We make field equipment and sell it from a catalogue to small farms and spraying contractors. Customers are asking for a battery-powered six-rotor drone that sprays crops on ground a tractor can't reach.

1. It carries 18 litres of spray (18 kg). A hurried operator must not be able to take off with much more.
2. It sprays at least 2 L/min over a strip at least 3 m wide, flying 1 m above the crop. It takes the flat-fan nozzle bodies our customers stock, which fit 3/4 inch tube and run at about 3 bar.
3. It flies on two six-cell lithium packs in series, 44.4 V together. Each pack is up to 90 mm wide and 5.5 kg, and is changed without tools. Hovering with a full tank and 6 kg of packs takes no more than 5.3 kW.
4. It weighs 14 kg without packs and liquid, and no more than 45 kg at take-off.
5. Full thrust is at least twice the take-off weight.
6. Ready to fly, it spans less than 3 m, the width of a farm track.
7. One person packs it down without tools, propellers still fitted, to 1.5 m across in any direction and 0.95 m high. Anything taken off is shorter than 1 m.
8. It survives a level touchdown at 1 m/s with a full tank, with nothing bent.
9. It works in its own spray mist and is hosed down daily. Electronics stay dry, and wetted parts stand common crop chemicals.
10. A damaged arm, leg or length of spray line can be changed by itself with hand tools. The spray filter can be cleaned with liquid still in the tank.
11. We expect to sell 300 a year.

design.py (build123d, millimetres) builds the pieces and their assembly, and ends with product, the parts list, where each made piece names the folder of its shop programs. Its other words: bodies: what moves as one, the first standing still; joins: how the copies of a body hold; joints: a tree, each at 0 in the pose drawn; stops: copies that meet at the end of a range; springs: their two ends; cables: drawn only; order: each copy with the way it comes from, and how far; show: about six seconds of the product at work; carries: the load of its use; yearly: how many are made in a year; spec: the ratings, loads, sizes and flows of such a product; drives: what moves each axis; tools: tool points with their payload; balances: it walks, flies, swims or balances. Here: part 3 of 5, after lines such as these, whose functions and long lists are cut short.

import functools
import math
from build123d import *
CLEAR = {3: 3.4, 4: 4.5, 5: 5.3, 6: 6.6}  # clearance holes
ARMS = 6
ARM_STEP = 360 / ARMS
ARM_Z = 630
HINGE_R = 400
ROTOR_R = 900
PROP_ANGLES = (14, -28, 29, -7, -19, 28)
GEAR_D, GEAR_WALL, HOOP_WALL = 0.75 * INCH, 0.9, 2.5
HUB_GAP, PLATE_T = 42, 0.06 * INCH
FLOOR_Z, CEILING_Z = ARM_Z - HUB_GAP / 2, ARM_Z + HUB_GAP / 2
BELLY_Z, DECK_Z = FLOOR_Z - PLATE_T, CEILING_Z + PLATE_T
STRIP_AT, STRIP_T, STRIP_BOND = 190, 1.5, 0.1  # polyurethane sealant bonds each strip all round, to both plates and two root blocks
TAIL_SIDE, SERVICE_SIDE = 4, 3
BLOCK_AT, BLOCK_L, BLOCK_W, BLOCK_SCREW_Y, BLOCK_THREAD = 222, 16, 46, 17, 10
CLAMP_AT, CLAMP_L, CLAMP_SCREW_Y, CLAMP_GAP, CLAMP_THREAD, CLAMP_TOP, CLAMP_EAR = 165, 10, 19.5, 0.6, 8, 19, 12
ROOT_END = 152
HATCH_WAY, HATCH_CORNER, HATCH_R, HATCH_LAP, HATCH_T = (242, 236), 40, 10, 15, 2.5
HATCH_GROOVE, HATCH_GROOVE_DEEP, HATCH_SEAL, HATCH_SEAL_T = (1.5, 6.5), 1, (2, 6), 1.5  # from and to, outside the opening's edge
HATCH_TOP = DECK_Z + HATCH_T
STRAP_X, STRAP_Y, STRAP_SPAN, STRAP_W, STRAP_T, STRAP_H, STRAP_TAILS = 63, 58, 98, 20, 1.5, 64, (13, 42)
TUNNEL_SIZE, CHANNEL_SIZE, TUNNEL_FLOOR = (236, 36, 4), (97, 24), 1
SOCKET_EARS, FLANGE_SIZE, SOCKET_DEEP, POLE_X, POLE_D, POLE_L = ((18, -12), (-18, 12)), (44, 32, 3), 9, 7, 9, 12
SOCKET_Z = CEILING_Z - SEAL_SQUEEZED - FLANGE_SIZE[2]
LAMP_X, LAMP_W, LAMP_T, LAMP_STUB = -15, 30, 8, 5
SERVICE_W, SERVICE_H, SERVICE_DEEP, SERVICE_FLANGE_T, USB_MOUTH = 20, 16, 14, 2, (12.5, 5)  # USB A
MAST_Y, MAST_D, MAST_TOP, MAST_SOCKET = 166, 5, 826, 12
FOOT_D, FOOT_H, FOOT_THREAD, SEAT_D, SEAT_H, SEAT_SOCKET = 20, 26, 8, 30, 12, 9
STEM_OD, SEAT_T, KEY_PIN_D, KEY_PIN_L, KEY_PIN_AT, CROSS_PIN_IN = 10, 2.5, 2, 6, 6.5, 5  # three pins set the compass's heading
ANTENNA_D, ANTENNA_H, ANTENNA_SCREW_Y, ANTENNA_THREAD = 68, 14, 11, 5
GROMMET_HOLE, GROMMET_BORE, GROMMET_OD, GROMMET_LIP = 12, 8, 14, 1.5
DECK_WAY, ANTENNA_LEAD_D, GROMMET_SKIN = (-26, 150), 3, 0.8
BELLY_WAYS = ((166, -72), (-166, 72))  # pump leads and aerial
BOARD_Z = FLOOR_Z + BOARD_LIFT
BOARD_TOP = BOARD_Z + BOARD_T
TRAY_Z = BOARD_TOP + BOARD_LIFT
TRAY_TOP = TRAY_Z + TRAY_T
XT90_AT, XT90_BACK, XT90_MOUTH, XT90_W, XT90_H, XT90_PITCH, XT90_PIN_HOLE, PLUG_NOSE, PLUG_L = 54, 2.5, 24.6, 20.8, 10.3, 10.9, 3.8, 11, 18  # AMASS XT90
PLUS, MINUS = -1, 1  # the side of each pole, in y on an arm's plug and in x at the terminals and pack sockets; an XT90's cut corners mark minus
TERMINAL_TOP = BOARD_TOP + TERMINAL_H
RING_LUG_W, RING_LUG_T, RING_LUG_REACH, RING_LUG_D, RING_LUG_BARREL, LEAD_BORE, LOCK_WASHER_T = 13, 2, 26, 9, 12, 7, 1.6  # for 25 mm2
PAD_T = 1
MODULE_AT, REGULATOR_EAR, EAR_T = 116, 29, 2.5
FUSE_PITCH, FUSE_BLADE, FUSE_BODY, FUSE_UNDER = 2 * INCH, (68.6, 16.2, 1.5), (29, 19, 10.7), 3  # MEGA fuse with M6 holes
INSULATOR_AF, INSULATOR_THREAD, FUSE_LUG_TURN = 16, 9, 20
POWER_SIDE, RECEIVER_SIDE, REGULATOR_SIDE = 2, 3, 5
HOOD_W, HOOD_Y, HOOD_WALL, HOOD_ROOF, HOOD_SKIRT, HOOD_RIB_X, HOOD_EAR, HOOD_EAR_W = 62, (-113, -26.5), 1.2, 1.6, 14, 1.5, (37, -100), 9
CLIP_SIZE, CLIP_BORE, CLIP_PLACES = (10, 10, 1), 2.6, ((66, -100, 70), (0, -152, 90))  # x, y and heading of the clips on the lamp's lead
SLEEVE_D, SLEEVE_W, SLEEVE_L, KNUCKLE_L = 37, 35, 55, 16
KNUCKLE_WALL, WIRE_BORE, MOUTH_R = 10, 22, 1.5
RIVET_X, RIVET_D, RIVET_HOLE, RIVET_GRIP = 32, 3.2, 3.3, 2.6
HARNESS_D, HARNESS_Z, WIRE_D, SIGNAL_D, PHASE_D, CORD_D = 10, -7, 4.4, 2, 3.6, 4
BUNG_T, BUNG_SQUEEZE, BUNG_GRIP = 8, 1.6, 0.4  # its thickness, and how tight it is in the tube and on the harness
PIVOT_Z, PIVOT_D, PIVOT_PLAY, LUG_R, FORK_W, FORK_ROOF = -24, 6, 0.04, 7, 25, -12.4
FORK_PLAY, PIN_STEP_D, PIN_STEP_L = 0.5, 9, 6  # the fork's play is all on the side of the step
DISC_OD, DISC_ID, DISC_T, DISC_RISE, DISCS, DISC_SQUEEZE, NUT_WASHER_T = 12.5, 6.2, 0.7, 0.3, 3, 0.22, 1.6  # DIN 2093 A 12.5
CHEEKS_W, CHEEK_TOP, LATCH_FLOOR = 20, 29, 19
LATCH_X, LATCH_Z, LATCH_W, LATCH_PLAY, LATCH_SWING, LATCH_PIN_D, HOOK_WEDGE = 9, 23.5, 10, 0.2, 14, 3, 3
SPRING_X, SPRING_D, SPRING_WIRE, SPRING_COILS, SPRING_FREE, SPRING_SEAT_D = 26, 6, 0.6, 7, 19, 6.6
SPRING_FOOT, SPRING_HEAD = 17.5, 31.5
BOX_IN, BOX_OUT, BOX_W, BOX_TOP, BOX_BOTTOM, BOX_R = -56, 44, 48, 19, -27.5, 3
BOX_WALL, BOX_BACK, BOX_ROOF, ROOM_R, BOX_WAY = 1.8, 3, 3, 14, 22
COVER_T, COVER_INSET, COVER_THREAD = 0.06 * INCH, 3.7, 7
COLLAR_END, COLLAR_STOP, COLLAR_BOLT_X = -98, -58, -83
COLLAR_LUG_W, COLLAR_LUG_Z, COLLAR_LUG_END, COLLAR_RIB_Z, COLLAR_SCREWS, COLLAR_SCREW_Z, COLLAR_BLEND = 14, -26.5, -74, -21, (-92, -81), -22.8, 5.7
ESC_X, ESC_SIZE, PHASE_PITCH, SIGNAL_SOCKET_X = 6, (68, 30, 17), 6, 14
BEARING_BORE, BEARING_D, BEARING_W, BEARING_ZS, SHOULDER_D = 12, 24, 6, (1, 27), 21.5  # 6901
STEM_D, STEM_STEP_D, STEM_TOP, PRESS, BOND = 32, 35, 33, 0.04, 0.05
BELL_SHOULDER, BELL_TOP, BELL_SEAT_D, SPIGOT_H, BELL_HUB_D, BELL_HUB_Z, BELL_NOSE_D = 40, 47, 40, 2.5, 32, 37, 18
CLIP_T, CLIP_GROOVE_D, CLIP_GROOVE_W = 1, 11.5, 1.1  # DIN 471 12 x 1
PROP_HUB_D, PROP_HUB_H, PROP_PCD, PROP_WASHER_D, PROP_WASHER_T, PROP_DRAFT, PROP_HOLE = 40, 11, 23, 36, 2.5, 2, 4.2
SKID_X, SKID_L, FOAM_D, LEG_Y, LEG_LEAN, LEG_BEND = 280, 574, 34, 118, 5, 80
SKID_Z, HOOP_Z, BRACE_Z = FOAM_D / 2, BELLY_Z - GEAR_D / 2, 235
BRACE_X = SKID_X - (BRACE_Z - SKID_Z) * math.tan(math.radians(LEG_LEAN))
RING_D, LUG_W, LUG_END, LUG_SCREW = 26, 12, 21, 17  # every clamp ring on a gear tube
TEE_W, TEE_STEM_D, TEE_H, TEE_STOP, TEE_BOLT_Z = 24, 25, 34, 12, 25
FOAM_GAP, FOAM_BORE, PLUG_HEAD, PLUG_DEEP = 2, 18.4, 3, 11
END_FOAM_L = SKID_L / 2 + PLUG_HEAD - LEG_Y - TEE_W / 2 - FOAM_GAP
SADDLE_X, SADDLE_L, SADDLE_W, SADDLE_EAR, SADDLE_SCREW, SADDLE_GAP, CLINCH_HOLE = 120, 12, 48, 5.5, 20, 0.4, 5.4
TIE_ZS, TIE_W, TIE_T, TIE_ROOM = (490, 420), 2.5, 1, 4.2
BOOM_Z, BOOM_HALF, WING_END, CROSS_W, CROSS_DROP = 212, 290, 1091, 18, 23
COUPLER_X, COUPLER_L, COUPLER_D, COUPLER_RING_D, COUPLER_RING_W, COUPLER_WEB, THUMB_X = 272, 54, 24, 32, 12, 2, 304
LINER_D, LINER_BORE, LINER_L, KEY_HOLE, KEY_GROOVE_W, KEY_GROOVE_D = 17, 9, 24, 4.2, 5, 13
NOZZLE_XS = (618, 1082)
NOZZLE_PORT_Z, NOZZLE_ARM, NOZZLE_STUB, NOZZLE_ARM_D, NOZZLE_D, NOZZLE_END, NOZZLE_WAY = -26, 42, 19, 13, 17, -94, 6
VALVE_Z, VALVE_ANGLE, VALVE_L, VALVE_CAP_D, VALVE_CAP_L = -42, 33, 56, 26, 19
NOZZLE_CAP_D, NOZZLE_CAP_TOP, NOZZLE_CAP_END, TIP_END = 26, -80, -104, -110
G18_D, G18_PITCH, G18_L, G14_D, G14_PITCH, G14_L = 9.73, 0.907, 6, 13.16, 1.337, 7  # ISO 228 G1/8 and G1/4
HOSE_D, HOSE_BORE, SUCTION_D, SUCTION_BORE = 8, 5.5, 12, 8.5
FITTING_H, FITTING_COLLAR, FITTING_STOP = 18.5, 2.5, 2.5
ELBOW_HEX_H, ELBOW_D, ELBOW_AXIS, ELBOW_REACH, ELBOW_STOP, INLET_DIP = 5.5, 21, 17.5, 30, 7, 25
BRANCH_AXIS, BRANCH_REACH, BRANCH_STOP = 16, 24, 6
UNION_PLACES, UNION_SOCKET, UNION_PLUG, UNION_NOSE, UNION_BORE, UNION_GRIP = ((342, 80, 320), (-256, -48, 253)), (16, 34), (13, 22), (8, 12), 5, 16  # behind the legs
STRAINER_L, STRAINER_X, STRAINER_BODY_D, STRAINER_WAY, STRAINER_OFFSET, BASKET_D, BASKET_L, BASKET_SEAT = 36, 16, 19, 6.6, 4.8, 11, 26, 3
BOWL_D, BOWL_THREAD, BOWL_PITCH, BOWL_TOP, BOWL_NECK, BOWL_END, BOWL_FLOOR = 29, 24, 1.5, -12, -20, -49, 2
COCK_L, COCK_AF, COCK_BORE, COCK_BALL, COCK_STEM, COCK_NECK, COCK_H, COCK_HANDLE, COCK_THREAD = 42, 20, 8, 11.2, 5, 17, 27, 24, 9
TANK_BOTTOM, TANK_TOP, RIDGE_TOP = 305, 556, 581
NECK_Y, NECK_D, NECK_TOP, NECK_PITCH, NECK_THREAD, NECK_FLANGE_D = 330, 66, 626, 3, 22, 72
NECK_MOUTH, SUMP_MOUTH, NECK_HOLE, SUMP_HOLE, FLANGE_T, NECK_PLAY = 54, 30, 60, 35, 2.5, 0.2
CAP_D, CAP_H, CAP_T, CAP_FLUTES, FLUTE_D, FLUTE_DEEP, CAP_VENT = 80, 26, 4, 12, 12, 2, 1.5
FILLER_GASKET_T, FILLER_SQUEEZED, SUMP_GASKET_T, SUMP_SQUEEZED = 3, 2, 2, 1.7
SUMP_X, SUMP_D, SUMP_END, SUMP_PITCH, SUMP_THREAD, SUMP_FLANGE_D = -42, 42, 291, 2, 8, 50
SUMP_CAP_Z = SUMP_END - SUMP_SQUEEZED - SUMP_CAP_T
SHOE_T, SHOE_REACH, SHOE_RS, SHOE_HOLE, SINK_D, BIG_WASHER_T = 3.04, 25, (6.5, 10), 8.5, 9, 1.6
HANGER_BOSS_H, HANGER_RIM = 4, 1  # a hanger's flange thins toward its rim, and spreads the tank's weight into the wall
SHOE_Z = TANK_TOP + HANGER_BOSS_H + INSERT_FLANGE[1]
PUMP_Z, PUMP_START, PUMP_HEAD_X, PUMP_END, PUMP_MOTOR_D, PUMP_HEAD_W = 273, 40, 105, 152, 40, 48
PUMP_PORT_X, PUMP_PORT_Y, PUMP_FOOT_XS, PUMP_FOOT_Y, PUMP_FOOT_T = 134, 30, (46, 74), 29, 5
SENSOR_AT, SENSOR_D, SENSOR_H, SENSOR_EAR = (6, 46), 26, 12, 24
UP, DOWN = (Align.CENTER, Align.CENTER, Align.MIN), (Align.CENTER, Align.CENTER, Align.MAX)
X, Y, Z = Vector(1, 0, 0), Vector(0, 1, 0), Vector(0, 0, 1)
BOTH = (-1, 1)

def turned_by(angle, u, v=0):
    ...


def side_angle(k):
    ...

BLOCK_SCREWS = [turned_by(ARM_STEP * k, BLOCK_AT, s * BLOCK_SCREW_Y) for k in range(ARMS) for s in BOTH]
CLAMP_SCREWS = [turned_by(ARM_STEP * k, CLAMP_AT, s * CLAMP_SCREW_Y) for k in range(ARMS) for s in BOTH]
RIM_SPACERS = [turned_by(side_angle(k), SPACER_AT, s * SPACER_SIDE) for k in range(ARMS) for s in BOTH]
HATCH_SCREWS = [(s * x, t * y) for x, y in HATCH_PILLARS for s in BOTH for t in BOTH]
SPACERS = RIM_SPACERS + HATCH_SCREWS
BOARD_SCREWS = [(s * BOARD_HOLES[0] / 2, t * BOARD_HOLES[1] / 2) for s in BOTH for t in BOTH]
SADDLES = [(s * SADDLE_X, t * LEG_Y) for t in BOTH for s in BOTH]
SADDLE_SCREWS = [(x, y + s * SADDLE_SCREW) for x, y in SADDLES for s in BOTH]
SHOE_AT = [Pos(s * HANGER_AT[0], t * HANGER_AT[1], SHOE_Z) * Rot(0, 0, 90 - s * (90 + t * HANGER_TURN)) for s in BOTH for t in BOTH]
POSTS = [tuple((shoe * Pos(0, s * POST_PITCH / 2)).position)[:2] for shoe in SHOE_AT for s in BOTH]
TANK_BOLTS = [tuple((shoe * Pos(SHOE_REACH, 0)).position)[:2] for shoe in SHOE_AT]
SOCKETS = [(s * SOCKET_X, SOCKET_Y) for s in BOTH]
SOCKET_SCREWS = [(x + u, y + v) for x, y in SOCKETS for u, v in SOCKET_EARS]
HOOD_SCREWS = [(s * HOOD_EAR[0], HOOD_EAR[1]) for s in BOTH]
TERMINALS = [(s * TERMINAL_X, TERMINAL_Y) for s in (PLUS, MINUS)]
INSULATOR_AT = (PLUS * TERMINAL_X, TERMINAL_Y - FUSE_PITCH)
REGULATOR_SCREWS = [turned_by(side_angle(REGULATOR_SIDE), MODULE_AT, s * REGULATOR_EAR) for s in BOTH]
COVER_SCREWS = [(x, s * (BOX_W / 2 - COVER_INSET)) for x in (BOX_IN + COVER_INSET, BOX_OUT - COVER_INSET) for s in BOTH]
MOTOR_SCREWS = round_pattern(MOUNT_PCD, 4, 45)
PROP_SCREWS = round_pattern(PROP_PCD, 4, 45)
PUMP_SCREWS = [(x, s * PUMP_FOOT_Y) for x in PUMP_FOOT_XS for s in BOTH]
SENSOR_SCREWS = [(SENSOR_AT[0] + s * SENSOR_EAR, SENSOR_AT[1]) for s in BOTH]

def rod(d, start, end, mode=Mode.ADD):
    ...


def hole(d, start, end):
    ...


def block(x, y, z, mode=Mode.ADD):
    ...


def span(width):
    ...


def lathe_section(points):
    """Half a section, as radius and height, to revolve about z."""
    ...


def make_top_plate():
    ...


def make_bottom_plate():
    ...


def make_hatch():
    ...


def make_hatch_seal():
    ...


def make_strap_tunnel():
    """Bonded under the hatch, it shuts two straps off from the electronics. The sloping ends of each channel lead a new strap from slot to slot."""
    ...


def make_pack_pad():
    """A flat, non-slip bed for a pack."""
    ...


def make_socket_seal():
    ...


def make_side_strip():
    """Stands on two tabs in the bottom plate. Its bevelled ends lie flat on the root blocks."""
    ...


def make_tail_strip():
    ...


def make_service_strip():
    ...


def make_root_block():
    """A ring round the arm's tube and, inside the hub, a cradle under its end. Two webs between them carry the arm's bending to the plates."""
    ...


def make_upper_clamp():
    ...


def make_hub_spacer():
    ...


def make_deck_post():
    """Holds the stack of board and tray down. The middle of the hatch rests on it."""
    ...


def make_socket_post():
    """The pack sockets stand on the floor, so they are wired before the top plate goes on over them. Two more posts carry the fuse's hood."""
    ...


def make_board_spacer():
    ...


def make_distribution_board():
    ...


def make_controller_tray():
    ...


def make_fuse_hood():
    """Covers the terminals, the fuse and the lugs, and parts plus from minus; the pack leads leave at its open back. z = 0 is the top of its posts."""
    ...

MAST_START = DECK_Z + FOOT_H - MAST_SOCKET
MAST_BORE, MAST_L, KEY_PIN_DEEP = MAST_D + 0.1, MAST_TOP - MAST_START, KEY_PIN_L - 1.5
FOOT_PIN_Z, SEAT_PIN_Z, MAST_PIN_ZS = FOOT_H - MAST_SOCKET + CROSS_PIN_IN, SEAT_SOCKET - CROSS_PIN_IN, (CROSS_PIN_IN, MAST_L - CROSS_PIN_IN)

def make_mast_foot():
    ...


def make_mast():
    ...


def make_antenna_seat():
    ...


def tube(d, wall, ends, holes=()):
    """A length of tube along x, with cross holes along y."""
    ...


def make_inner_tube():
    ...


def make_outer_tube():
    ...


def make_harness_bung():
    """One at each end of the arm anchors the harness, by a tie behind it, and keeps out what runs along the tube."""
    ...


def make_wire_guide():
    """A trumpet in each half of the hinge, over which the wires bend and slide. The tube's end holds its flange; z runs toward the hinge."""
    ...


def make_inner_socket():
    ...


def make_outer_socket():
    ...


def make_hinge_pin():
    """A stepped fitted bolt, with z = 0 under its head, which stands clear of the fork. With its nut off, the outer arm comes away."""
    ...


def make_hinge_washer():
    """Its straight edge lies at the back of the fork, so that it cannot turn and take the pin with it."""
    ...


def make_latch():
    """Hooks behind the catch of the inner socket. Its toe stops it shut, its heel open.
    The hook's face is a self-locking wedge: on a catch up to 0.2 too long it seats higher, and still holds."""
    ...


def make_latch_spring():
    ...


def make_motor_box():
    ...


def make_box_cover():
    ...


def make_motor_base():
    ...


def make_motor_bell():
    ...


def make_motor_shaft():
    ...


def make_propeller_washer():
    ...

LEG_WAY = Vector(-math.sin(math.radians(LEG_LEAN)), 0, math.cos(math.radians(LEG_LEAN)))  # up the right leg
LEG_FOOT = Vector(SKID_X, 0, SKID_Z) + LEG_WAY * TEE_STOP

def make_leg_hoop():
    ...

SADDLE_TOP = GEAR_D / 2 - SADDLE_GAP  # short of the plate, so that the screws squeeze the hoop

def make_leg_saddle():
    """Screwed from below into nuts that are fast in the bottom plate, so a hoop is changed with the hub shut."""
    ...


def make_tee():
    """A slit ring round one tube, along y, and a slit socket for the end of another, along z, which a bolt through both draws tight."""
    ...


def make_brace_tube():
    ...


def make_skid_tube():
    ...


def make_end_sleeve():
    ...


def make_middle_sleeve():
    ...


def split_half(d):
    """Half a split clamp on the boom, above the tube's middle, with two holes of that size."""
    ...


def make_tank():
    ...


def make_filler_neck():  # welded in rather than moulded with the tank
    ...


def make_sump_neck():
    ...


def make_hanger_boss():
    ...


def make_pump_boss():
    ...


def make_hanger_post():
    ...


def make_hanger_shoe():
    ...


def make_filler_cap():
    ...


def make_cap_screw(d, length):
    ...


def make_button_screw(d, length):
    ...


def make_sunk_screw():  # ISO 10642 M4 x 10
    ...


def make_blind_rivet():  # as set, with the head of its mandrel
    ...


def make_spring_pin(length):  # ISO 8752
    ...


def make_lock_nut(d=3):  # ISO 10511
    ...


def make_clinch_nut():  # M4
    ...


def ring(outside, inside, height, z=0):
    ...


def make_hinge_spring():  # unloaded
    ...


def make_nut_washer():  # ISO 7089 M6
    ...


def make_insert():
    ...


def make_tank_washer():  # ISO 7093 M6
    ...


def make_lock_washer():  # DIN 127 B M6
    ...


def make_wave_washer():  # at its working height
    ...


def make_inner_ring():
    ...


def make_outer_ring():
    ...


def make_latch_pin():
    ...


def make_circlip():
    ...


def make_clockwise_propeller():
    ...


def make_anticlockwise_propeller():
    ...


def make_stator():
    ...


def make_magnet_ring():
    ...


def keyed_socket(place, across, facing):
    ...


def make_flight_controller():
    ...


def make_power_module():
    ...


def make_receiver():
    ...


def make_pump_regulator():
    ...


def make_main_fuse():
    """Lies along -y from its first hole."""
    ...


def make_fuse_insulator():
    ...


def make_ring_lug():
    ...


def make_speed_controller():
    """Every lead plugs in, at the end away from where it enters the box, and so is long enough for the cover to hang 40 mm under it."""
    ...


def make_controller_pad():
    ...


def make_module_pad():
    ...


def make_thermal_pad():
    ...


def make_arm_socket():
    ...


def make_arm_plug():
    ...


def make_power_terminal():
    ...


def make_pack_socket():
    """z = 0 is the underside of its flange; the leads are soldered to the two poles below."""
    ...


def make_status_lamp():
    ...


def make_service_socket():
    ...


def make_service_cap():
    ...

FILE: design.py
def make_antenna():
    with BuildPart() as antenna:
        with BuildSketch(Plane.XZ):
            with BuildLine():
                Polyline((0, ANTENNA_H), (0, 0), (ANTENNA_D / 2 - 6, 0), (ANTENNA_D / 2, 4), (ANTENNA_D / 2, 7))
                TangentArc((0, ANTENNA_H), (ANTENNA_D / 2, 7), tangent=(1, 0))
            make_face()
        revolve(axis=Axis.Z)
        for s in BOTH:
            hole(3, Y * (s * ANTENNA_SCREW_Y), (0, s * ANTENNA_SCREW_Y, ANTENNA_THREAD))
    return antenna.part


def make_grommet():
    with BuildPart() as grommet:
        with Locations((0, 0, -GROMMET_LIP / 2), (0, 0, PLATE_T + GROMMET_LIP / 2)):
            Cylinder(GROMMET_OD / 2, GROMMET_LIP)
        fillet(grommet.edges().filter_by(GeomType.CIRCLE), 0.4 * GROMMET_LIP)
        Cylinder(GROMMET_HOLE / 2, PLATE_T, align=UP)
        hole(GROMMET_BORE, Z * -GROMMET_LIP, Z * (PLATE_T + GROMMET_LIP))
    return grommet.part


def make_deck_grommet():
    """A blind one: its skin is pierced small, and stretches tight round the antenna's lead."""
    with BuildPart() as grommet:
        add(make_grommet())
        add(ring(GROMMET_BORE, ANTENNA_LEAD_D, GROMMET_SKIN, PLATE_T + GROMMET_LIP - GROMMET_SKIN))
    return grommet.part


def make_lead_clip():
    """The lead lies along x."""
    length, width, base = CLIP_SIZE
    with BuildPart() as clip:
        Box(length, width, base, align=UP)
        block(span(length / 2), span(CLIP_BORE + 2), (base, base + CLIP_BORE + 1))
        hole(CLIP_BORE, (-length, 0, base + CLIP_BORE / 2), (length, 0, base + CLIP_BORE / 2))
        block(span(length), span(CLIP_BORE / 2), (base + CLIP_BORE / 2, length), Mode.SUBTRACT)
    return clip.part


def make_harness_tie():
    with BuildPart() as tie:
        add(ring(HARNESS_D + 2 * TIE_T, HARNESS_D, TIE_W))
        block(span(5), (HARNESS_D / 2, HARNESS_D / 2 + 3.6), (0, TIE_W))  # head
    return tie.part


def strap(tail):
    """An empty loop of webbing through two slots in the hatch, with its buckle; z = 0 is the top of the hatch."""
    half = STRAP_SPAN / 2
    with BuildPart() as loop:
        with BuildSketch(Plane.XZ):
            for inset, mode in ((-STRAP_T / 2, Mode.ADD), (STRAP_T / 2, Mode.SUBTRACT)):
                x, top, under = half - inset, STRAP_H - HATCH_T - inset, inset - HATCH_T - STRAP_T / 2
                with BuildLine():
                    Polyline((-x, 8), (-x, under), (x, under), (x, 8))
                    Spline((x, 8), (0.72 * x, 0.72 * top), (0.1 * x, top), (-0.72 * x, 0.78 * top), (-x, 8), tangents=((0, 1), (0, -1)))
                make_face(mode=mode)
            with Locations((half, 0)):
                Polygon((0, 10), (3, 3), (10, 0), (tail, 0), (tail, STRAP_T), (10.5, STRAP_T), (4.2, 4), (0, 14), align=None)  # the free end
        extrude(amount=STRAP_W / 2, both=True)
        with Locations(Location((-0.76 * half, 0, 0.73 * (STRAP_H - HATCH_T)), (0, -56, 0))):
            Box(14, STRAP_W + 6, 4)  # buckle
    return loop.part


def make_pack_strap():
    return strap(STRAP_TAILS[0])


def make_long_pack_strap():
    return strap(STRAP_TAILS[1])


def make_cable_tie():
    """Round a leg and the two leads that lie on its +y side."""
    with BuildPart() as tie:
        with BuildSketch():
            for r, mode in ((GEAR_D / 2 + TIE_T, Mode.ADD), (GEAR_D / 2, Mode.SUBTRACT)):
                x, y = turned_by(25, r)
                crown = (x - (r + TIE_ROOM - y) * y / x, r + TIE_ROOM)
                Circle(r, mode=mode)
                Polygon((x, y), crown, (-crown[0], crown[1]), (-x, y), align=None, mode=mode)
        extrude(amount=TIE_W / 2, both=True)
        block((-GEAR_D / 2 - 3.6, -GEAR_D / 2), span(5), span(4.7))  # head
    return tie.part


def make_tube_plug():
    bore = GEAR_D - 2 * GEAR_WALL
    with BuildPart() as plug:
        Cylinder(GEAR_D / 2, PLUG_HEAD, align=UP)
        fillet(plug.faces().sort_by(Axis.Z)[-1].edges(), 1.2)
        Cylinder(bore / 2 - 1.2, PLUG_DEEP, align=DOWN)
        with Locations(*[(0, 0, -PLUG_DEEP * (k + 1) / 4.6) for k in range(4)]):
            Cylinder(bore / 2 + 0.25, 0.9, align=UP)  # ribs that bend back in the tube
        hole(bore - 4.8, (0, 0, 0), Z * -PLUG_DEEP)
    return plug.part


THUMB_L = 20


def make_thumb_screw():
    with BuildPart() as screw:
        rod(16, Z * 6, Z * 9.5)
        with Locations((0, 0, 7.75)), PolarLocations(8, 24):
            Box(0.8, 0.8, 3.5, rotation=(0, 0, 45), mode=Mode.SUBTRACT)
        rod(8, (0, 0, 0), Z * 6)
        rod(4, (0, 0, 0), Z * -THUMB_L)
    return screw.part


def nozzle_body(through):
    """Its saddle lies on the boom, so its ports point along it. Its drip valve leans toward +x, where the liquid comes in."""
    port, valve = Z * NOZZLE_PORT_Z, Vector(math.cos(math.radians(VALVE_ANGLE)), 0, -math.sin(math.radians(VALVE_ANGLE)))
    with BuildPart() as body:
        with Locations(Rot(180, 0, 0)):
            add(split_half(3))
        rod(NOZZLE_D, Z * (-GEAR_D / 2 - 0.5), Z * NOZZLE_END)
        rod(NOZZLE_ARM_D, port - X * (NOZZLE_ARM if through else NOZZLE_STUB), port + X * NOZZLE_ARM)
        rod(NOZZLE_D - 1, Z * VALVE_Z, Z * VALVE_Z + valve * VALVE_L)
        with BuildSketch(Plane(Z * VALVE_Z + valve * (VALVE_L - VALVE_CAP_L), z_dir=valve)):
            Circle(VALVE_CAP_D / 2)
            with PolarLocations(VALVE_CAP_D / 2 + 1, 8):
                Circle(3, mode=Mode.SUBTRACT)
        extrude(amount=VALVE_CAP_L - 5)
        hole(NOZZLE_WAY, port - X * (NOZZLE_ARM if through else NOZZLE_WAY), port + X * NOZZLE_ARM)
        hole(NOZZLE_WAY - 1, port, Z * NOZZLE_END)
        hole(11, Z * (NOZZLE_END + 26), Z * NOZZLE_END)  # room for the filter
        for s in BOTH[not through:]:
            hole(G18_D, port + X * (s * (NOZZLE_ARM - G18_L - 2)), port + X * (s * NOZZLE_ARM))
    return body.part


def make_through_nozzle():
    return nozzle_body(True)


def make_end_nozzle():
    return nozzle_body(False)


TIP_SEAT = NOZZLE_END - 4


def make_nozzle_cap():
    r = NOZZLE_CAP_D / 2
    with BuildPart() as cap:
        revolve(lathe_section([(r - 1, NOZZLE_CAP_TOP), (r - 1, NOZZLE_CAP_TOP - 12), (r - 5, NOZZLE_CAP_END), (0, NOZZLE_CAP_END), (0, NOZZLE_CAP_TOP)]), Axis.Z)
        with Locations((0, 0, NOZZLE_CAP_TOP)), PolarLocations(r - 1, 6):
            Box(3, 3, 12, align=DOWN)  # grip ribs
        hole(NOZZLE_D, Z * NOZZLE_CAP_TOP, Z * TIP_SEAT)
        hole(11.2, Z * TIP_SEAT, Z * NOZZLE_CAP_END)
    return cap.part


def make_nozzle_filter():
    with BuildPart() as strainer:
        rod(15, Z * NOZZLE_END, Z * (NOZZLE_END - 2))
        rod(8.5, Z * NOZZLE_END, Z * (NOZZLE_END + 22))
        hole(6, Z * (NOZZLE_END - 2), Z * (NOZZLE_END + 20))
        with Locations((0, 0, NOZZLE_END + 11)), PolarLocations(4, 4):
            Box(4, 2.5, 16, mode=Mode.SUBTRACT)  # windows for the mesh
    return strainer.part


def make_nozzle_tip():
    with BuildPart() as tip:
        revolve(lathe_section([(2.5, NOZZLE_END - 2), (7.5, NOZZLE_END - 2), (7.5, TIP_SEAT), (5.5, TIP_SEAT), (5.5, TIP_END + 2), (4, TIP_END), (0.5, TIP_END), (0.5, TIP_END + 2.5), (2.5, TIP_END + 5)]), Axis.Z)
        block(span(12), span(1.2), (TIP_END, TIP_END + 1.5), Mode.SUBTRACT)  # forms the fan
    return tip.part


def make_fitting_body():
    with BuildPart() as body:
        Cylinder(6.9, FITTING_H, align=UP)
        with BuildSketch():
            RegularPolygon(7, 6, major_radius=False)
        extrude(amount=5)
        Cylinder(G18_D / 2, G18_L, align=DOWN)
        hole(6, Z * -G18_L, Z * FITTING_H)
        hole(HOSE_D, Z * FITTING_STOP, Z * FITTING_H)
        hole(HOSE_D + 2, Z * (FITTING_H - 5), Z * FITTING_H)
    return body.part


def collar(d, start, length):
    """The release collar of a push-in fitting."""
    with BuildPart() as sleeve:
        add(ring(d + 2, d + 0.2, 4.5 + length, start - 4.5))
        add(ring(d + 5, d + 0.2, length - 0.8, start + 0.8))
    return sleeve.part


def make_fitting_collar():
    return collar(HOSE_D, FITTING_H, FITTING_COLLAR)


def make_elbow_stud():
    with BuildPart() as stud:
        with BuildSketch():
            RegularPolygon(8, 6, major_radius=False)
        extrude(amount=ELBOW_HEX_H)
        Cylinder(G14_D / 2, G14_L, align=DOWN)
        Cylinder(5.2, ELBOW_HEX_H + 4, align=UP)
        hole(8.4, Z * -G14_L, Z * ELBOW_AXIS)
    return stud.part


def make_elbow_body():
    knee = Z * ELBOW_AXIS
    with BuildPart() as body:
        rod(ELBOW_D - 2, Z * ELBOW_HEX_H, knee)
        rod(ELBOW_D, knee - X * (ELBOW_D / 2), knee + X * (ELBOW_REACH - 3))
        fillet(body.faces().sort_by(Axis.X)[0].edges(), 0.8)
        hole(10.4 - PRESS, Z * ELBOW_HEX_H, Z * (ELBOW_HEX_H + 4))
        hole(8, Z * ELBOW_HEX_H, knee)
        hole(8.4, knee - X * 5, knee + X * ELBOW_REACH)
        hole(SUCTION_D, knee + X * ELBOW_STOP, knee + X * ELBOW_REACH)
        hole(SUCTION_D + 2, knee + X * (ELBOW_REACH - 8), knee + X * ELBOW_REACH)
        hole(SUCTION_D + 3.5, knee + X * (ELBOW_REACH - 8), knee + X * (ELBOW_REACH - 6.5))  # seat of the collar's barb
    return body.part

def make_elbow_collar():
    with BuildPart() as sleeve:
        with Locations(Location(Z * ELBOW_AXIS, (0, 90, 0))):
            add(collar(SUCTION_D, ELBOW_REACH - 3, 3))
            add(ring(SUCTION_D + 3.4, SUCTION_D + 0.2, 1, ELBOW_REACH - 7.5))  # barb
    return sleeve.part


def make_branch_tee():
    run = Z * BRANCH_AXIS
    with BuildPart() as tee:
        with BuildSketch():
            RegularPolygon(8, 6, major_radius=False)
        extrude(amount=ELBOW_HEX_H)
        Cylinder(G14_D / 2, G14_L, align=DOWN)
        rod(13, (0, 0, 0), run)
        rod(15, run - X * BRANCH_REACH, run + X * BRANCH_REACH)
        hole(6.5, Z * -G14_L, run)
        hole(6, run - X * BRANCH_REACH, run + X * BRANCH_REACH)
        for s in BOTH:
            hole(HOSE_D, run + X * (s * BRANCH_STOP), run + X * (s * BRANCH_REACH))
    return tee.part


BASKET_AT = Vector(STRAINER_X - STRAINER_OFFSET, 0, BOWL_NECK + BASKET_SEAT)


def make_strainer_head():
    """Its stud is at x = 0. The liquid comes in at +x, goes down into the bowl, and rises through the basket."""
    inlet = STRAINER_X + STRAINER_OFFSET
    with BuildPart() as head:
        rod(STRAINER_BODY_D, (0, 0, 0), X * STRAINER_L)
        rod(G14_D, (0, 0, 0), X * -G14_L)
        rod(BOWL_THREAD, (STRAINER_X, 0, STRAINER_BODY_D / 4), (STRAINER_X, 0, BOWL_NECK))
        rod(BOWL_D, (STRAINER_X, 0, BOWL_TOP + 3), (STRAINER_X, 0, BOWL_TOP))
        hole(G14_D, X * STRAINER_L, X * (STRAINER_L - COCK_THREAD))
        for x, port in ((BASKET_AT.X, -G14_L), (inlet, STRAINER_L)):
            hole(STRAINER_WAY + 0.4, X * port, X * x)
            hole(STRAINER_WAY, (x, 0, STRAINER_WAY / 2 + 0.5), (x, 0, BOWL_NECK))
        hole(BASKET_D - PRESS, BASKET_AT, BASKET_AT - Z * BASKET_SEAT)
    return head.part


def make_strainer_bowl():
    with BuildPart() as bowl:
        rod(BOWL_D, Z * BOWL_TOP, Z * BOWL_END)
        fillet(bowl.faces().sort_by(Axis.Z)[0].edges(), 3)
        hole(BOWL_THREAD, Z * BOWL_TOP, Z * (BOWL_END + BOWL_FLOOR))
    return bowl.part


def make_strainer():
    with BuildPart() as basket:
        rod(BASKET_D, (0, 0, 0), Z * -BASKET_L)
        hole(BASKET_D - 3, (0, 0, 0), Z * (2 - BASKET_L))
        block(span(BASKET_D), span(STRAINER_WAY), (-2 * BASKET_SEAT, 3 - BASKET_L), Mode.SUBTRACT)  # windows for the mesh
    return basket.part


COCK_SHOULDER = COCK_THREAD - COCK_L / 2


def make_valve_body():
    with BuildPart() as body:
        rod(COCK_AF - 1, X * COCK_SHOULDER, X * (COCK_L / 2))
        rod(G14_D, X * COCK_SHOULDER, X * (-COCK_L / 2))
        with BuildSketch(Plane.YZ.offset(COCK_SHOULDER), Plane.YZ.offset(COCK_L / 2 - 6)):
            RegularPolygon(COCK_AF / 2, 6, major_radius=False)
        extrude(amount=6)
        rod(2 * COCK_STEM, (0, 0, 0), Z * COCK_NECK)
        hole(COCK_BORE, X * -COCK_L, X * COCK_L)
        hole(G14_D, X * (COCK_L / 2), X * -COCK_SHOULDER)
        Sphere(COCK_BALL / 2 + 0.05, rotation=(0, 90, 0), mode=Mode.SUBTRACT)
        hole(COCK_STEM + 0.1, (0, 0, 0), Z * COCK_H)
    return body.part


def make_valve_handle():  # with its ball, open
    with BuildPart() as handle:
        Sphere(COCK_BALL / 2, rotation=(0, 90, 0))
        rod(COCK_STEM, (0, 0, 0), Z * COCK_H)
        hole(COCK_BORE, X * -COCK_L, X * COCK_L)
        with BuildSketch(Plane.XY.offset(COCK_H)):
            Circle(COCK_STEM)
            SlotOverall(COCK_HANDLE, 5.5)
        extrude(amount=COCK_NECK + 0.3 - COCK_H)
        fillet(handle.faces().sort_by(Axis.Z)[-1].edges(), 0.8)
    return handle.part


def make_liquid_sensor():
    with BuildPart() as sensor:
        Cylinder(SENSOR_D / 2, SENSOR_H, align=DOWN)
        with BuildSketch(Plane.XY.offset(-FLANGE_T)):
            SlotCenterToCenter(2 * SENSOR_EAR, 10)
        extrude(amount=-PUMP_FOOT_T)
        for s in BOTH:
            hole(CLEAR[4], (s * SENSOR_EAR, 0, 0), (s * SENSOR_EAR, 0, -SENSOR_H))
        keyed_socket((0, -SENSOR_D / 2, -SENSOR_H / 2), X, -Y)
    return sensor.part


PUMP_FOOT_Z, PUMP_SOCKET = TANK_BOTTOM - FLANGE_T - PUMP_Z, (PUMP_HEAD_X + 14, -11)


def make_pump_motor():
    with BuildPart() as can:
        rod(PUMP_MOTOR_D, X * PUMP_START, X * PUMP_HEAD_X)
        chamfer(can.faces().sort_by(Axis.X)[0].edges(), 2)
        hole(29, X * (PUMP_START + 8), X * PUMP_HEAD_X)
        hole(5.1, X * (PUMP_START + 2), X * PUMP_HEAD_X)
    return can.part


def make_pump_head():
    with BuildPart() as head:
        with BuildSketch(Plane.YZ.offset(PUMP_HEAD_X)):
            RectangleRounded(PUMP_HEAD_W, PUMP_HEAD_W, 9)
        extrude(amount=PUMP_END - PUMP_HEAD_X)
        with BuildSketch(Plane.YZ.offset(PUMP_END)):
            Circle(11)
            with PolarLocations(19, 6):
                Circle(2.7)  # heads of the six screws that close it
        extrude(amount=3)
        rod(20, (PUMP_PORT_X, -PUMP_PORT_Y, 0), (PUMP_PORT_X, PUMP_PORT_Y, 0))
        block((PUMP_FOOT_XS[0] - 6, PUMP_FOOT_XS[1] + 6), span(2 * PUMP_FOOT_Y + 12), (PUMP_FOOT_Z - PUMP_FOOT_T, PUMP_FOOT_Z))
        block((PUMP_FOOT_XS[0], PUMP_HEAD_X + 6), span(16), (PUMP_MOTOR_D / 2, PUMP_FOOT_Z - 3))
        for x, y in PUMP_SCREWS:
            hole(CLEAR[4], (x, y, 0), (x, y, PUMP_FOOT_Z))
        keyed_socket((*PUMP_SOCKET, PUMP_HEAD_W / 2), X, Z)
        rod(29 + PRESS, X * (PUMP_HEAD_X - 4), X * PUMP_HEAD_X)  # spigot for the motor's can
        hole(5.1, X * (PUMP_HEAD_X - 4), X * (PUMP_HEAD_X + 6))
        hole(24, X * (PUMP_HEAD_X + 6), X * (PUMP_HEAD_X + 17))  # crank room
        hole(8.4, (PUMP_PORT_X, -PUMP_PORT_Y, 0), (PUMP_PORT_X, PUMP_PORT_Y, 0))  # way through the valve plate
        for s in BOTH:
            hole(G14_D, (PUMP_PORT_X, s * (PUMP_PORT_Y - G14_L - 2), 0), (PUMP_PORT_X, s * PUMP_PORT_Y, 0))
    return head.part


def make_pump_rotor():
    with BuildPart() as rotor:
        rod(5, X * (PUMP_START + 2.2), X * (PUMP_HEAD_X + 8))
        rod(28, X * (PUMP_START + 20), X * (PUMP_HEAD_X - 5))  # armature
        rod(12, X * (PUMP_START + 8.2), X * (PUMP_START + 20))  # commutator
        rod(16, (PUMP_HEAD_X + 6.2, 0, 2), (PUMP_HEAD_X + 15, 0, 2))  # eccentric
    return rotor.part


def hose(d, bore, start, way_out, points, end, way_in, straight):
    """A hose with a straight length at each end, where it sits in its fittings."""
    start, end = Vector(start), Vector(end)
    curve = Edge.make_spline([start + way_out * straight, *points, end - way_in * straight], [way_out, way_in], scale=False)
    with BuildPart() as length:
        with BuildLine() as path:
            Line(start, start + way_out * straight)
            add(curve)
            Line(end - way_in * straight, end)
        with BuildSketch(Plane(start, z_dir=way_out)):
            Circle(d / 2)
            Circle(bore / 2, mode=Mode.SUBTRACT)
        sweep(path=path.line)
    return length.part


HOSE_Z, HOSE_STOP = BOOM_Z + NOZZLE_PORT_Z, NOZZLE_ARM + FITTING_STOP
BRANCH_AT = Vector(PUMP_PORT_X, -PUMP_PORT_Y - BRANCH_AXIS, PUMP_Z)
INLET_Y = PUMP_PORT_Y + STRAINER_L + COCK_L - COCK_THREAD
INLET_WAY = Vector(math.cos(math.radians(INLET_DIP)), 0, -math.sin(math.radians(INLET_DIP)))
SUCTION_WAY = [(-118, 30, 264), (-118, 92, 263), (-55, 142, 260), (100, 164, 252), (235, 164, 247), (304, 138, 249), (316, 86, 252), (270, 58, 253), (214, 90, 251)]
FEED_WAYS = ([(58, -42, 274), (24, -10, 277), (26, 50, 279), (80, 98, 292), (175, 100, 316), (255, 85, 321)],
             [(190, -62, 232), (158, -120, 154), (92, -158, 62), (-18, -164, 10), (-104, -146, 48), (-152, -112, 140), (-180, -76, 216)])
WING_WAYS = ([(410, 62, 290), (468, 28, 226)], [(-345, -33, 235), (-440, -16, 203)])


def make_suction_hose():
    return hose(SUCTION_D, SUCTION_BORE, (SUMP_X - ELBOW_STOP, 0, SUMP_CAP_Z - ELBOW_AXIS), -X, SUCTION_WAY, Vector(PUMP_PORT_X, INLET_Y + ELBOW_AXIS, PUMP_Z) + INLET_WAY * ELBOW_STOP, -INLET_WAY, 28)


def feed_hose(k):
    """From the pump's tee to the union on the right (0) or the left (1)."""
    out = (X, -X)[k]
    return hose(HOSE_D, HOSE_BORE, BRANCH_AT - out * BRANCH_STOP, -out, FEED_WAYS[k], Vector(UNION_PLACES[k]) - out * (UNION_SOCKET[1] - UNION_GRIP), out, 19)


def wing_hose(k):
    """From the union to the inner nozzle; it comes off with the wing."""
    out = (X, -X)[k]
    return hose(HOSE_D, HOSE_BORE, Vector(UNION_PLACES[k]) + out * (UNION_PLUG[1] - UNION_GRIP), out, WING_WAYS[k], out * (NOZZLE_XS[0] - HOSE_STOP) + Z * HOSE_Z, out, 20)


def make_right_feed_hose():
    return feed_hose(0)


def make_left_feed_hose():
    return feed_hose(1)


def make_right_wing_hose():
    return wing_hose(0)


def make_left_wing_hose():
    return wing_hose(1)


def make_hose_union():
    """The socket of a quick coupling, with its mouth at x = 0. Socket and plug each shut by a poppet as they part."""
    d, length = UNION_SOCKET
    with BuildPart() as socket:
        rod(d, X * -length, (0, 0, 0))
        chamfer(socket.edges().filter_by(GeomType.CIRCLE), 1)
        block((-8, -2), span(9), (0, d / 2 + 2))  # thumb latch
        hole(UNION_BORE, X * -length, (0, 0, 0))
        hole(UNION_NOSE[0] + 0.1, X * -UNION_NOSE[1], (0, 0, 0))
        hole(HOSE_D, X * -length, X * (UNION_GRIP - length))
    return socket.part


def make_union_plug():
    d, length = UNION_PLUG
    with BuildPart() as plug:
        rod(d, (0, 0, 0), X * length)
        rod(UNION_NOSE[0], X * -UNION_NOSE[1], (0, 0, 0))
        chamfer([plug.edges().filter_by(GeomType.CIRCLE).sort_by(Axis.X)[end] for end in (0, -1)], 0.8)
        hole(UNION_BORE, X * -length, X * length)
        hole(HOSE_D, X * length, X * (length - UNION_GRIP))
    return plug.part


def make_link_hose():
    return tube(HOSE_D, (HOSE_D - HOSE_BORE) / 2, (NOZZLE_XS[0] + HOSE_STOP, NOZZLE_XS[1] - HOSE_STOP))


# Places

def at(point, way=Z, across=None):
    return Location(Plane(point, x_dir=across, z_dir=way))


def level(points, z, way=Z):
    return [at((x, y, z), way) for x, y in points]


def each(frames, *places):
    return [frame * place for frame in frames for place in places]


def copies(piece, places):
    return [place * piece for place in places]


ARM_AT = [Pos(0, 0, ARM_Z) * Rot(0, 0, ARM_STEP * k) for k in range(ARMS)]
HINGE_AT = each(ARM_AT, Pos(HINGE_R, 0, 0))
BOX_AT = each(ARM_AT, Pos(ROTOR_R, 0, 0))
MOTOR_AT = each(BOX_AT, Pos(0, 0, BOX_TOP))
ROTOR_AT = [place * Rot(0, 0, PROP_ANGLES[k] - ARM_STEP * k) for k, place in enumerate(MOTOR_AT)]
PROP_AT = each(ROTOR_AT, Pos(0, 0, BELL_TOP + PROP_HUB_H / 2))
SIDE_AT = [Rot(0, 0, side_angle(k)) for k in range(ARMS)]
STRIP_PLACES = each(SIDE_AT, at((STRIP_AT, 0, ARM_Z), X, Y))
MODULE_PLACES = each(SIDE_AT, Pos(MODULE_AT, 0, FLOOR_Z))
PLUG_AT = [Rot(0, 0, ARM_STEP * k) * Pos(XT90_AT + XT90_MOUTH, 0, BOARD_TOP) for k in range(ARMS)]
FUSE_TOP = TERMINAL_TOP + FUSE_BLADE[2]
LUG_AT = [Pos(*INSULATOR_AT, FUSE_TOP) * Rot(0, 0, PLUS * FUSE_LUG_TURN - 90), Pos(*TERMINALS[1], TERMINAL_TOP) * Rot(0, 0, -90)]  # plus, minus
LOCK_WASHER_AT = [Pos(*TERMINALS[0], FUSE_TOP), *each(LUG_AT, Pos(0, 0, RING_LUG_T))]
SIDES = [Rot(0, 0, 0), Rot(0, 0, 180)]  # right, left
LEG_OUT = Y.cross(LEG_WAY)
SKID_TEES = each(SIDES, *[at((SKID_X, s * LEG_Y, SKID_Z), LEG_WAY, LEG_OUT) for s in BOTH])
BRACE_TEES = each(SIDES, *[at((BRACE_X, s * LEG_Y, BRACE_Z), Y * -s, LEG_OUT) for s in BOTH])
TEE_AT = SKID_TEES + BRACE_TEES
TIE_AT = [at(LEG_FOOT - Y * LEG_Y + LEG_WAY * ((z - LEG_FOOT.Z) / LEG_WAY.Z), LEG_WAY, LEG_OUT) for z in TIE_ZS]
CROSS_AT = each(SIDES, Pos(BRACE_X, 0, BOOM_Z))
BOOM_AT = each(SIDES, Pos(0, 0, BOOM_Z))
NOZZLE_AT = each(BOOM_AT, *[Pos(x, 0, 0) * Rot(0, 0, 180) for x in NOZZLE_XS])  # inner and outer on the right, then on the left
FITTING_AT = [NOZZLE_AT[2 * side + n] * at((s * NOZZLE_ARM, 0, NOZZLE_PORT_Z), X * s, Y) for side in (0, 1) for n, s in ((0, 1), (0, -1), (1, 1))]
ELBOW_AT = [at((SUMP_X, 0, SUMP_CAP_Z), -Z, -X), at((PUMP_PORT_X, INLET_Y, PUMP_Z), Y, INLET_WAY)]
STRAINER_AT, COCK_AT = at((PUMP_PORT_X, PUMP_PORT_Y, PUMP_Z), Z, Y), at((PUMP_PORT_X, INLET_Y - COCK_L / 2, PUMP_Z), -Z, Y)
UNION_AT = [Pos(place) * side for place, side in zip(UNION_PLACES, SIDES)]
NUT_WASHER_Y = SLEEVE_W / 2 + DISCS * DISC_T + DISC_RISE - DISC_SQUEEZE
OUTER_BUNG = ROTOR_R + COLLAR_BOLT_X + 3.2 / 2  # against the collar's bolt
CLIP_AT = [Pos(x, y, FLOOR_Z) * Rot(0, 0, heading) for x, y, heading in CLIP_PLACES]
COVER_Z = BOX_BOTTOM - COVER_T
SEAT_Z = MAST_TOP - SEAT_SOCKET
THUMB_AT = at((THUMB_X, 0, -KEY_GROOVE_D / 2 - THUMB_L), -Z)

if __name__ == "__main__":
    assembly = Compound(children=[
        Pos(0, 0, BELLY_Z) * make_bottom_plate(),  # Bottom plate-1
        Pos(0, 0, CEILING_Z) * make_top_plate(),  # Top plate-1
        *copies(make_side_strip(), [place for k, place in enumerate(STRIP_PLACES) if k not in (TAIL_SIDE, SERVICE_SIDE)]),  # Side strip
        STRIP_PLACES[TAIL_SIDE] * make_tail_strip(),  # Tail strip-1
        STRIP_PLACES[SERVICE_SIDE] * make_service_strip(),  # Service strip-1
        *copies(make_root_block(), each(ARM_AT, Pos(BLOCK_AT, 0, 0))),  # Root block
        *copies(make_button_screw(6, 10), level(BLOCK_SCREWS, BELLY_Z, -Z) + level(BLOCK_SCREWS, DECK_Z)),  # Block screw
        *copies(make_button_screw(4, 10), each(ARM_AT, *[at((BLOCK_AT, s * BLOCK_W / 2, 0), Y * s) for s in BOTH])),  # Root pin screw
        *copies(make_upper_clamp(), each(ARM_AT, Pos(CLAMP_AT, 0, 0))),  # Upper clamp
        *copies(make_button_screw(3, 8), level(CLAMP_SCREWS + SPACERS, BELLY_Z, -Z) + level(RIM_SPACERS, DECK_Z)),  # Plate screw
        *copies(make_button_screw(3, 18), level(CLAMP_SCREWS, ARM_Z + CLAMP_EAR)),  # Root clamp screw
        *copies(make_hub_spacer(), level(SPACERS, FLOOR_Z)),  # Hub spacer
        *copies(make_grommet(), level(BELLY_WAYS, BELLY_Z)),  # Grommet
        Pos(*DECK_WAY, CEILING_Z) * make_deck_grommet(),  # Deck grommet-1
        Pos(0, 0, DECK_Z) * make_hatch(),  # Hatch-1
        Pos(0, 0, DECK_Z + HATCH_GROOVE_DEEP - HATCH_SEAL_T) * make_hatch_seal(),  # Hatch seal-1
        *copies(make_button_screw(3, 10), level(HATCH_SCREWS, HATCH_TOP)),  # Hatch screw
        *copies(make_pack_strap(), [Pos(-STRAP_X, -STRAP_Y, HATCH_TOP) * Rot(0, 0, 180), Pos(STRAP_X, STRAP_Y, HATCH_TOP)]),  # Pack strap
        *copies(make_long_pack_strap(), each(SIDES, Pos(STRAP_X, -STRAP_Y, HATCH_TOP))),  # Long pack strap
        *copies(make_strap_tunnel(), [Pos(0, s * STRAP_Y, DECK_Z - TUNNEL_SIZE[2]) for s in BOTH]),  # Strap tunnel
        *copies(make_pack_pad(), each(SIDES, Pos(STRAP_X, 0, HATCH_TOP))),  # Pack pad
        *copies(make_socket_post(), level(SOCKET_SCREWS + HOOD_SCREWS, FLOOR_Z)),  # Socket post
        *copies(make_pack_socket(), level(SOCKETS, SOCKET_Z)),  # Pack socket
        *copies(make_button_screw(3, 8), level(SOCKET_SCREWS, BELLY_Z, -Z) + level(SOCKET_SCREWS, SOCKET_Z + FLANGE_SIZE[2])),  # Pack socket screw
        *copies(make_socket_seal(), level(SOCKETS, SOCKET_Z + FLANGE_SIZE[2])),  # Socket seal
        STRIP_PLACES[TAIL_SIDE] * Pos(LAMP_X, 0, STRIP_T) * make_status_lamp(),  # Status lamp-1
        STRIP_PLACES[SERVICE_SIDE] * Pos(0, 0, STRIP_T) * make_service_socket(),  # Service socket-1
        STRIP_PLACES[SERVICE_SIDE] * Pos(0, 0, STRIP_T + SERVICE_FLANGE_T) * make_service_cap(),  # Service cap-1
        Pos(0, MAST_Y, DECK_Z) * make_mast_foot(),  # Mast foot-1
        at((0, MAST_Y, CEILING_Z), -Z) * make_button_screw(4, 8),  # Mast screw-1
        Pos(0, MAST_Y, MAST_START) * make_mast(),  # Mast-1
        Pos(0, MAST_Y, SEAT_Z) * make_antenna_seat(),  # Antenna seat-1
        Pos(0, MAST_Y + KEY_PIN_AT, DECK_Z + KEY_PIN_DEEP) * make_spring_pin(KEY_PIN_L),  # Foot pin-1
        *copies(make_spring_pin(STEM_OD), [at((STEM_OD / 2, MAST_Y, MAST_START + z), X) for z in MAST_PIN_ZS]),  # Mast pin
        Pos(0, MAST_Y, SEAT_Z + SEAT_H) * make_antenna(),  # Satellite antenna-1
        *copies(make_button_screw(3, 6), level([(0, MAST_Y + s * ANTENNA_SCREW_Y) for s in BOTH], SEAT_Z + SEAT_H - SEAT_T, -Z)),  # Antenna screw

        *copies(make_board_spacer(), level(BOARD_SCREWS, FLOOR_Z) + level(BOARD_SCREWS, BOARD_TOP)),  # Board spacer
        Pos(0, 0, BOARD_Z) * make_distribution_board(),  # Distribution board-1
        *copies(make_arm_socket(), PLUG_AT),  # Arm socket
        *copies(make_arm_plug(), PLUG_AT),  # Arm plug
        *copies(make_power_terminal(), level(TERMINALS, BOARD_TOP)),  # Power terminal
        Pos(*INSULATOR_AT, FLOOR_Z) * make_fuse_insulator(),  # Fuse insulator-1
        at((*INSULATOR_AT, BELLY_Z), -Z) * make_button_screw(6, 8),  # Insulator screw-1
        Pos(*TERMINALS[0], TERMINAL_TOP) * make_main_fuse(),  # Main fuse-1
        *copies(make_ring_lug(), LUG_AT),  # Ring lug
        *copies(make_lock_washer(), LOCK_WASHER_AT),  # Lock washer
        *copies(make_button_screw(6, 12), each(LOCK_WASHER_AT, Pos(0, 0, LOCK_WASHER_T))),  # Lug screw
        Pos(0, 0, SOCKET_Z) * make_fuse_hood(),  # Fuse hood-1
        *copies(make_button_screw(3, 8), level(HOOD_SCREWS, BELLY_Z, -Z) + level(HOOD_SCREWS, SOCKET_Z + HOOD_ROOF)),  # Hood screw
        *copies(make_lead_clip(), CLIP_AT),  # Lead clip
        Pos(0, 0, TRAY_Z) * make_controller_tray(),  # Controller tray-1
        *copies(make_button_screw(3, 30), level(BOARD_SCREWS, BELLY_Z, -Z)),  # Board screw
        *copies(make_deck_post(), level(BOARD_SCREWS, TRAY_TOP)),  # Deck post
        *copies(make_lock_nut(), level(REGULATOR_SCREWS, BELLY_Z, -Z)),  # Hub nut
        Pos(0, 0, TRAY_TOP) * make_controller_pad(),  # Controller pad-1
        Pos(0, 0, TRAY_TOP + PAD_T) * make_flight_controller(),  # Flight controller-1
        *copies(make_module_pad(), [MODULE_PLACES[POWER_SIDE], MODULE_PLACES[RECEIVER_SIDE]]),  # Module pad
        MODULE_PLACES[POWER_SIDE] * Pos(0, 0, PAD_T) * make_power_module(),  # Power module-1
        MODULE_PLACES[RECEIVER_SIDE] * Pos(0, 0, PAD_T) * make_receiver(),  # Radio receiver-1
        MODULE_PLACES[REGULATOR_SIDE] * make_pump_regulator(),  # Pump regulator-1
        *copies(make_cap_screw(3, 10), level(REGULATOR_SCREWS, FLOOR_Z + EAR_T)),  # Module screw

        *copies(make_inner_tube(), ARM_AT),  # Inner tube
        *copies(make_harness_bung(), each(ARM_AT, *[at(X * x, X, Y) for x in (ROOT_END, OUTER_BUNG)])),  # Harness bung
        *copies(make_harness_tie(), each(ARM_AT, *[at((x, 0, HARNESS_Z), X, Y) for x in (ROOT_END - TIE_W, OUTER_BUNG + BUNG_T)])),  # Harness tie
        *copies(make_wire_guide(), each(HINGE_AT, *[at(X * (s * KNUCKLE_WALL), X * -s) for s in BOTH])),  # Wire guide
        *copies(make_inner_socket(), HINGE_AT),  # Inner socket
        *copies(make_outer_socket(), HINGE_AT),  # Outer socket
        *copies(make_hinge_pin(), each(HINGE_AT, at((0, -FORK_W / 2 - PIN_STEP_L, PIVOT_Z), Y, X))),  # Hinge pin
        *copies(make_hinge_washer(), each(HINGE_AT, *[at((0, s * FORK_W / 2, PIVOT_Z), Y * -s, X) for s in BOTH])),  # Hinge washer
        *copies(make_hinge_spring(), each(HINGE_AT, *[at((0, SLEEVE_W / 2 + k * DISC_T, PIVOT_Z), Y) for k in range(DISCS)])),  # Hinge spring
        *copies(make_nut_washer(), each(HINGE_AT, at((0, NUT_WASHER_Y, PIVOT_Z), Y))),  # Nut washer
        *copies(make_lock_nut(5), each(HINGE_AT, at((0, NUT_WASHER_Y + NUT_WASHER_T, PIVOT_Z), Y, X))),  # Hinge nut
        *copies(make_latch(), HINGE_AT),  # Latch
        *copies(make_latch_pin(), each(HINGE_AT, at((LATCH_X, -CHEEKS_W / 2, LATCH_Z), Y))),  # Latch pin
        *copies(make_latch_spring(), each(HINGE_AT, Pos(SPRING_X, 0, SPRING_FOOT))),  # Latch spring
        *copies(make_outer_tube(), ARM_AT),  # Outer tube
        *copies(make_blind_rivet(), each(HINGE_AT, *[at((t * RIVET_X, s * SLEEVE_W / 2, 0), Y * s) for t in BOTH for s in BOTH])),  # Hinge rivet
        *copies(make_cap_screw(3, 40), each(BOX_AT, at((COLLAR_BOLT_X, -SLEEVE_W / 2, 0), -Y))),  # Arm bolt
        *copies(make_lock_nut(), each(BOX_AT, at((COLLAR_BOLT_X, SLEEVE_W / 2, 0), Y))),  # Arm nut
        *copies(make_motor_box(), BOX_AT),  # Motor box
        *copies(make_cap_screw(3, 14), each(BOX_AT, *[at((x, -COLLAR_LUG_W / 2, COLLAR_SCREW_Z), -Y) for x in COLLAR_SCREWS])),  # Collar screw
        *copies(make_box_cover(), each(BOX_AT, Pos(0, 0, COVER_Z))),  # Box cover
        *copies(make_cap_screw(3, 6), each(BOX_AT, *level(COVER_SCREWS, COVER_Z, -Z))),  # Cover screw
        *copies(make_thermal_pad(), each(BOX_AT, Pos(ESC_X, 0, BOX_BOTTOM))),  # Thermal pad
        *copies(make_speed_controller(), each(BOX_AT, Pos(ESC_X, 0, BOX_BOTTOM + PAD_T))),  # Speed controller

        *copies(make_motor_base(), MOTOR_AT),  # Motor base
        *copies(make_cap_screw(4, 10), each(MOTOR_AT, *level(MOTOR_SCREWS, -BOX_ROOF, -Z))),  # Motor screw
        *copies(make_stator(), MOTOR_AT),  # Motor stator
        *copies(make_outer_ring(), each(MOTOR_AT, *[Pos(0, 0, z) for z in BEARING_ZS])),  # Bearing outer ring
        *copies(make_inner_ring(), each(MOTOR_AT, *[Pos(0, 0, z) for z in BEARING_ZS])),  # Bearing inner ring

        *copies(make_wave_washer(), each(ROTOR_AT, Pos(0, 0, STEM_TOP))),  # Wave washer
        *copies(make_motor_shaft(), ROTOR_AT),  # Motor shaft
        *copies(make_circlip(), each(ROTOR_AT, Pos(0, 0, BEARING_ZS[0] - CLIP_T))),  # Shaft circlip
        *copies(make_magnet_ring(), ROTOR_AT),  # Motor rotor
        *copies(make_motor_bell(), ROTOR_AT),  # Motor bell
        *copies(make_clockwise_propeller(), PROP_AT[::2]),  # Clockwise propeller
        *copies(make_anticlockwise_propeller(), PROP_AT[1::2]),  # Anticlockwise propeller
        *copies(make_propeller_washer(), each(PROP_AT, Pos(0, 0, PROP_HUB_H / 2))),  # Propeller washer
        *copies(make_button_screw(4, 20), each(PROP_AT, *level(PROP_SCREWS, PROP_HUB_H / 2 + PROP_WASHER_T))),  # Propeller screw

        *copies(make_leg_hoop(), [Pos(0, s * LEG_Y, 0) for s in BOTH]),  # Leg hoop
        *copies(make_leg_saddle(), level(SADDLES, HOOP_Z)),  # Leg saddle
        *copies(make_clinch_nut(), level(SADDLE_SCREWS, FLOOR_Z)),  # Saddle nut
        *copies(make_cap_screw(4, 12), level(SADDLE_SCREWS, HOOP_Z + SADDLE_TOP - SADDLE_EAR, -Z)),  # Saddle screw
        *copies(make_cable_tie(), TIE_AT),  # Cable tie
        *copies(make_tee(), TEE_AT),  # Tee
        *copies(make_cap_screw(3, 12), each(TEE_AT, at((LUG_SCREW, 0, -LUG_W / 2), -Z))),  # Tee screw
        *copies(make_cap_screw(3, 30), each(TEE_AT, at((0, -TEE_W / 2, TEE_BOLT_Z), -Y))),  # Tee bolt
        *copies(make_lock_nut(), each(TEE_AT, at((0, TEE_W / 2, TEE_BOLT_Z), Y))),  # Tee nut
        *copies(make_brace_tube(), each(SIDES, at((BRACE_X, 0, BRACE_Z), LEG_OUT, Y))),  # Brace tube
        *copies(make_skid_tube(), each(SIDES, at((SKID_X, 0, SKID_Z), Z, Y))),  # Skid tube
        *copies(make_middle_sleeve(), each(SIDES, at((SKID_X, 0, SKID_Z), Z, Y))),  # Middle sleeve
        *copies(make_end_sleeve(), each(SIDES, *[at((SKID_X, s * (SKID_L / 2 + PLUG_HEAD - END_FOAM_L / 2), SKID_Z), Z, Y) for s in BOTH])),  # End sleeve
        *copies(make_tube_plug(), each(SIDES, *[at((SKID_X, s * SKID_L / 2, SKID_Z), Y * s) for s in BOTH]) + each(BOOM_AT, at(X * WING_END, X))),  # Tube plug

        make_tank(),  # Tank-1
        Pos(0, NECK_Y, RIDGE_TOP) * make_filler_neck(),  # Filler neck-1
        at((SUMP_X, 0, TANK_BOTTOM), -Z) * make_sump_neck(),  # Sump neck-1
        *copies(make_hanger_boss(), level(TANK_BOLTS, TANK_TOP)),  # Hanger boss
        *copies(make_pump_boss(), level(PUMP_SCREWS + SENSOR_SCREWS, TANK_BOTTOM, -Z)),  # Pump boss
        *copies(make_insert(), level(TANK_BOLTS, TANK_TOP + HANGER_BOSS_H)),  # Tank insert
        *copies(make_hanger_shoe(), SHOE_AT),  # Hanger shoe
        *copies(make_sunk_screw(), level(POSTS, SHOE_Z, -Z)),  # Shoe screw
        *copies(make_tank_washer(), level(TANK_BOLTS, SHOE_Z + SHOE_T)),  # Tank washer
        *copies(make_cap_screw(6, 16), level(TANK_BOLTS, SHOE_Z + SHOE_T + BIG_WASHER_T)),  # Tank bolt
        *copies(make_hanger_post(), level(POSTS, SHOE_Z + SHOE_T)),  # Hanger post
        *copies(make_button_screw(4, 10), level(POSTS, FLOOR_Z)),  # Hanger screw
        at((0, NECK_Y, NECK_TOP + FILLER_SQUEEZED + CAP_T), -Z) * make_filler_cap(),  # Filler cap-1
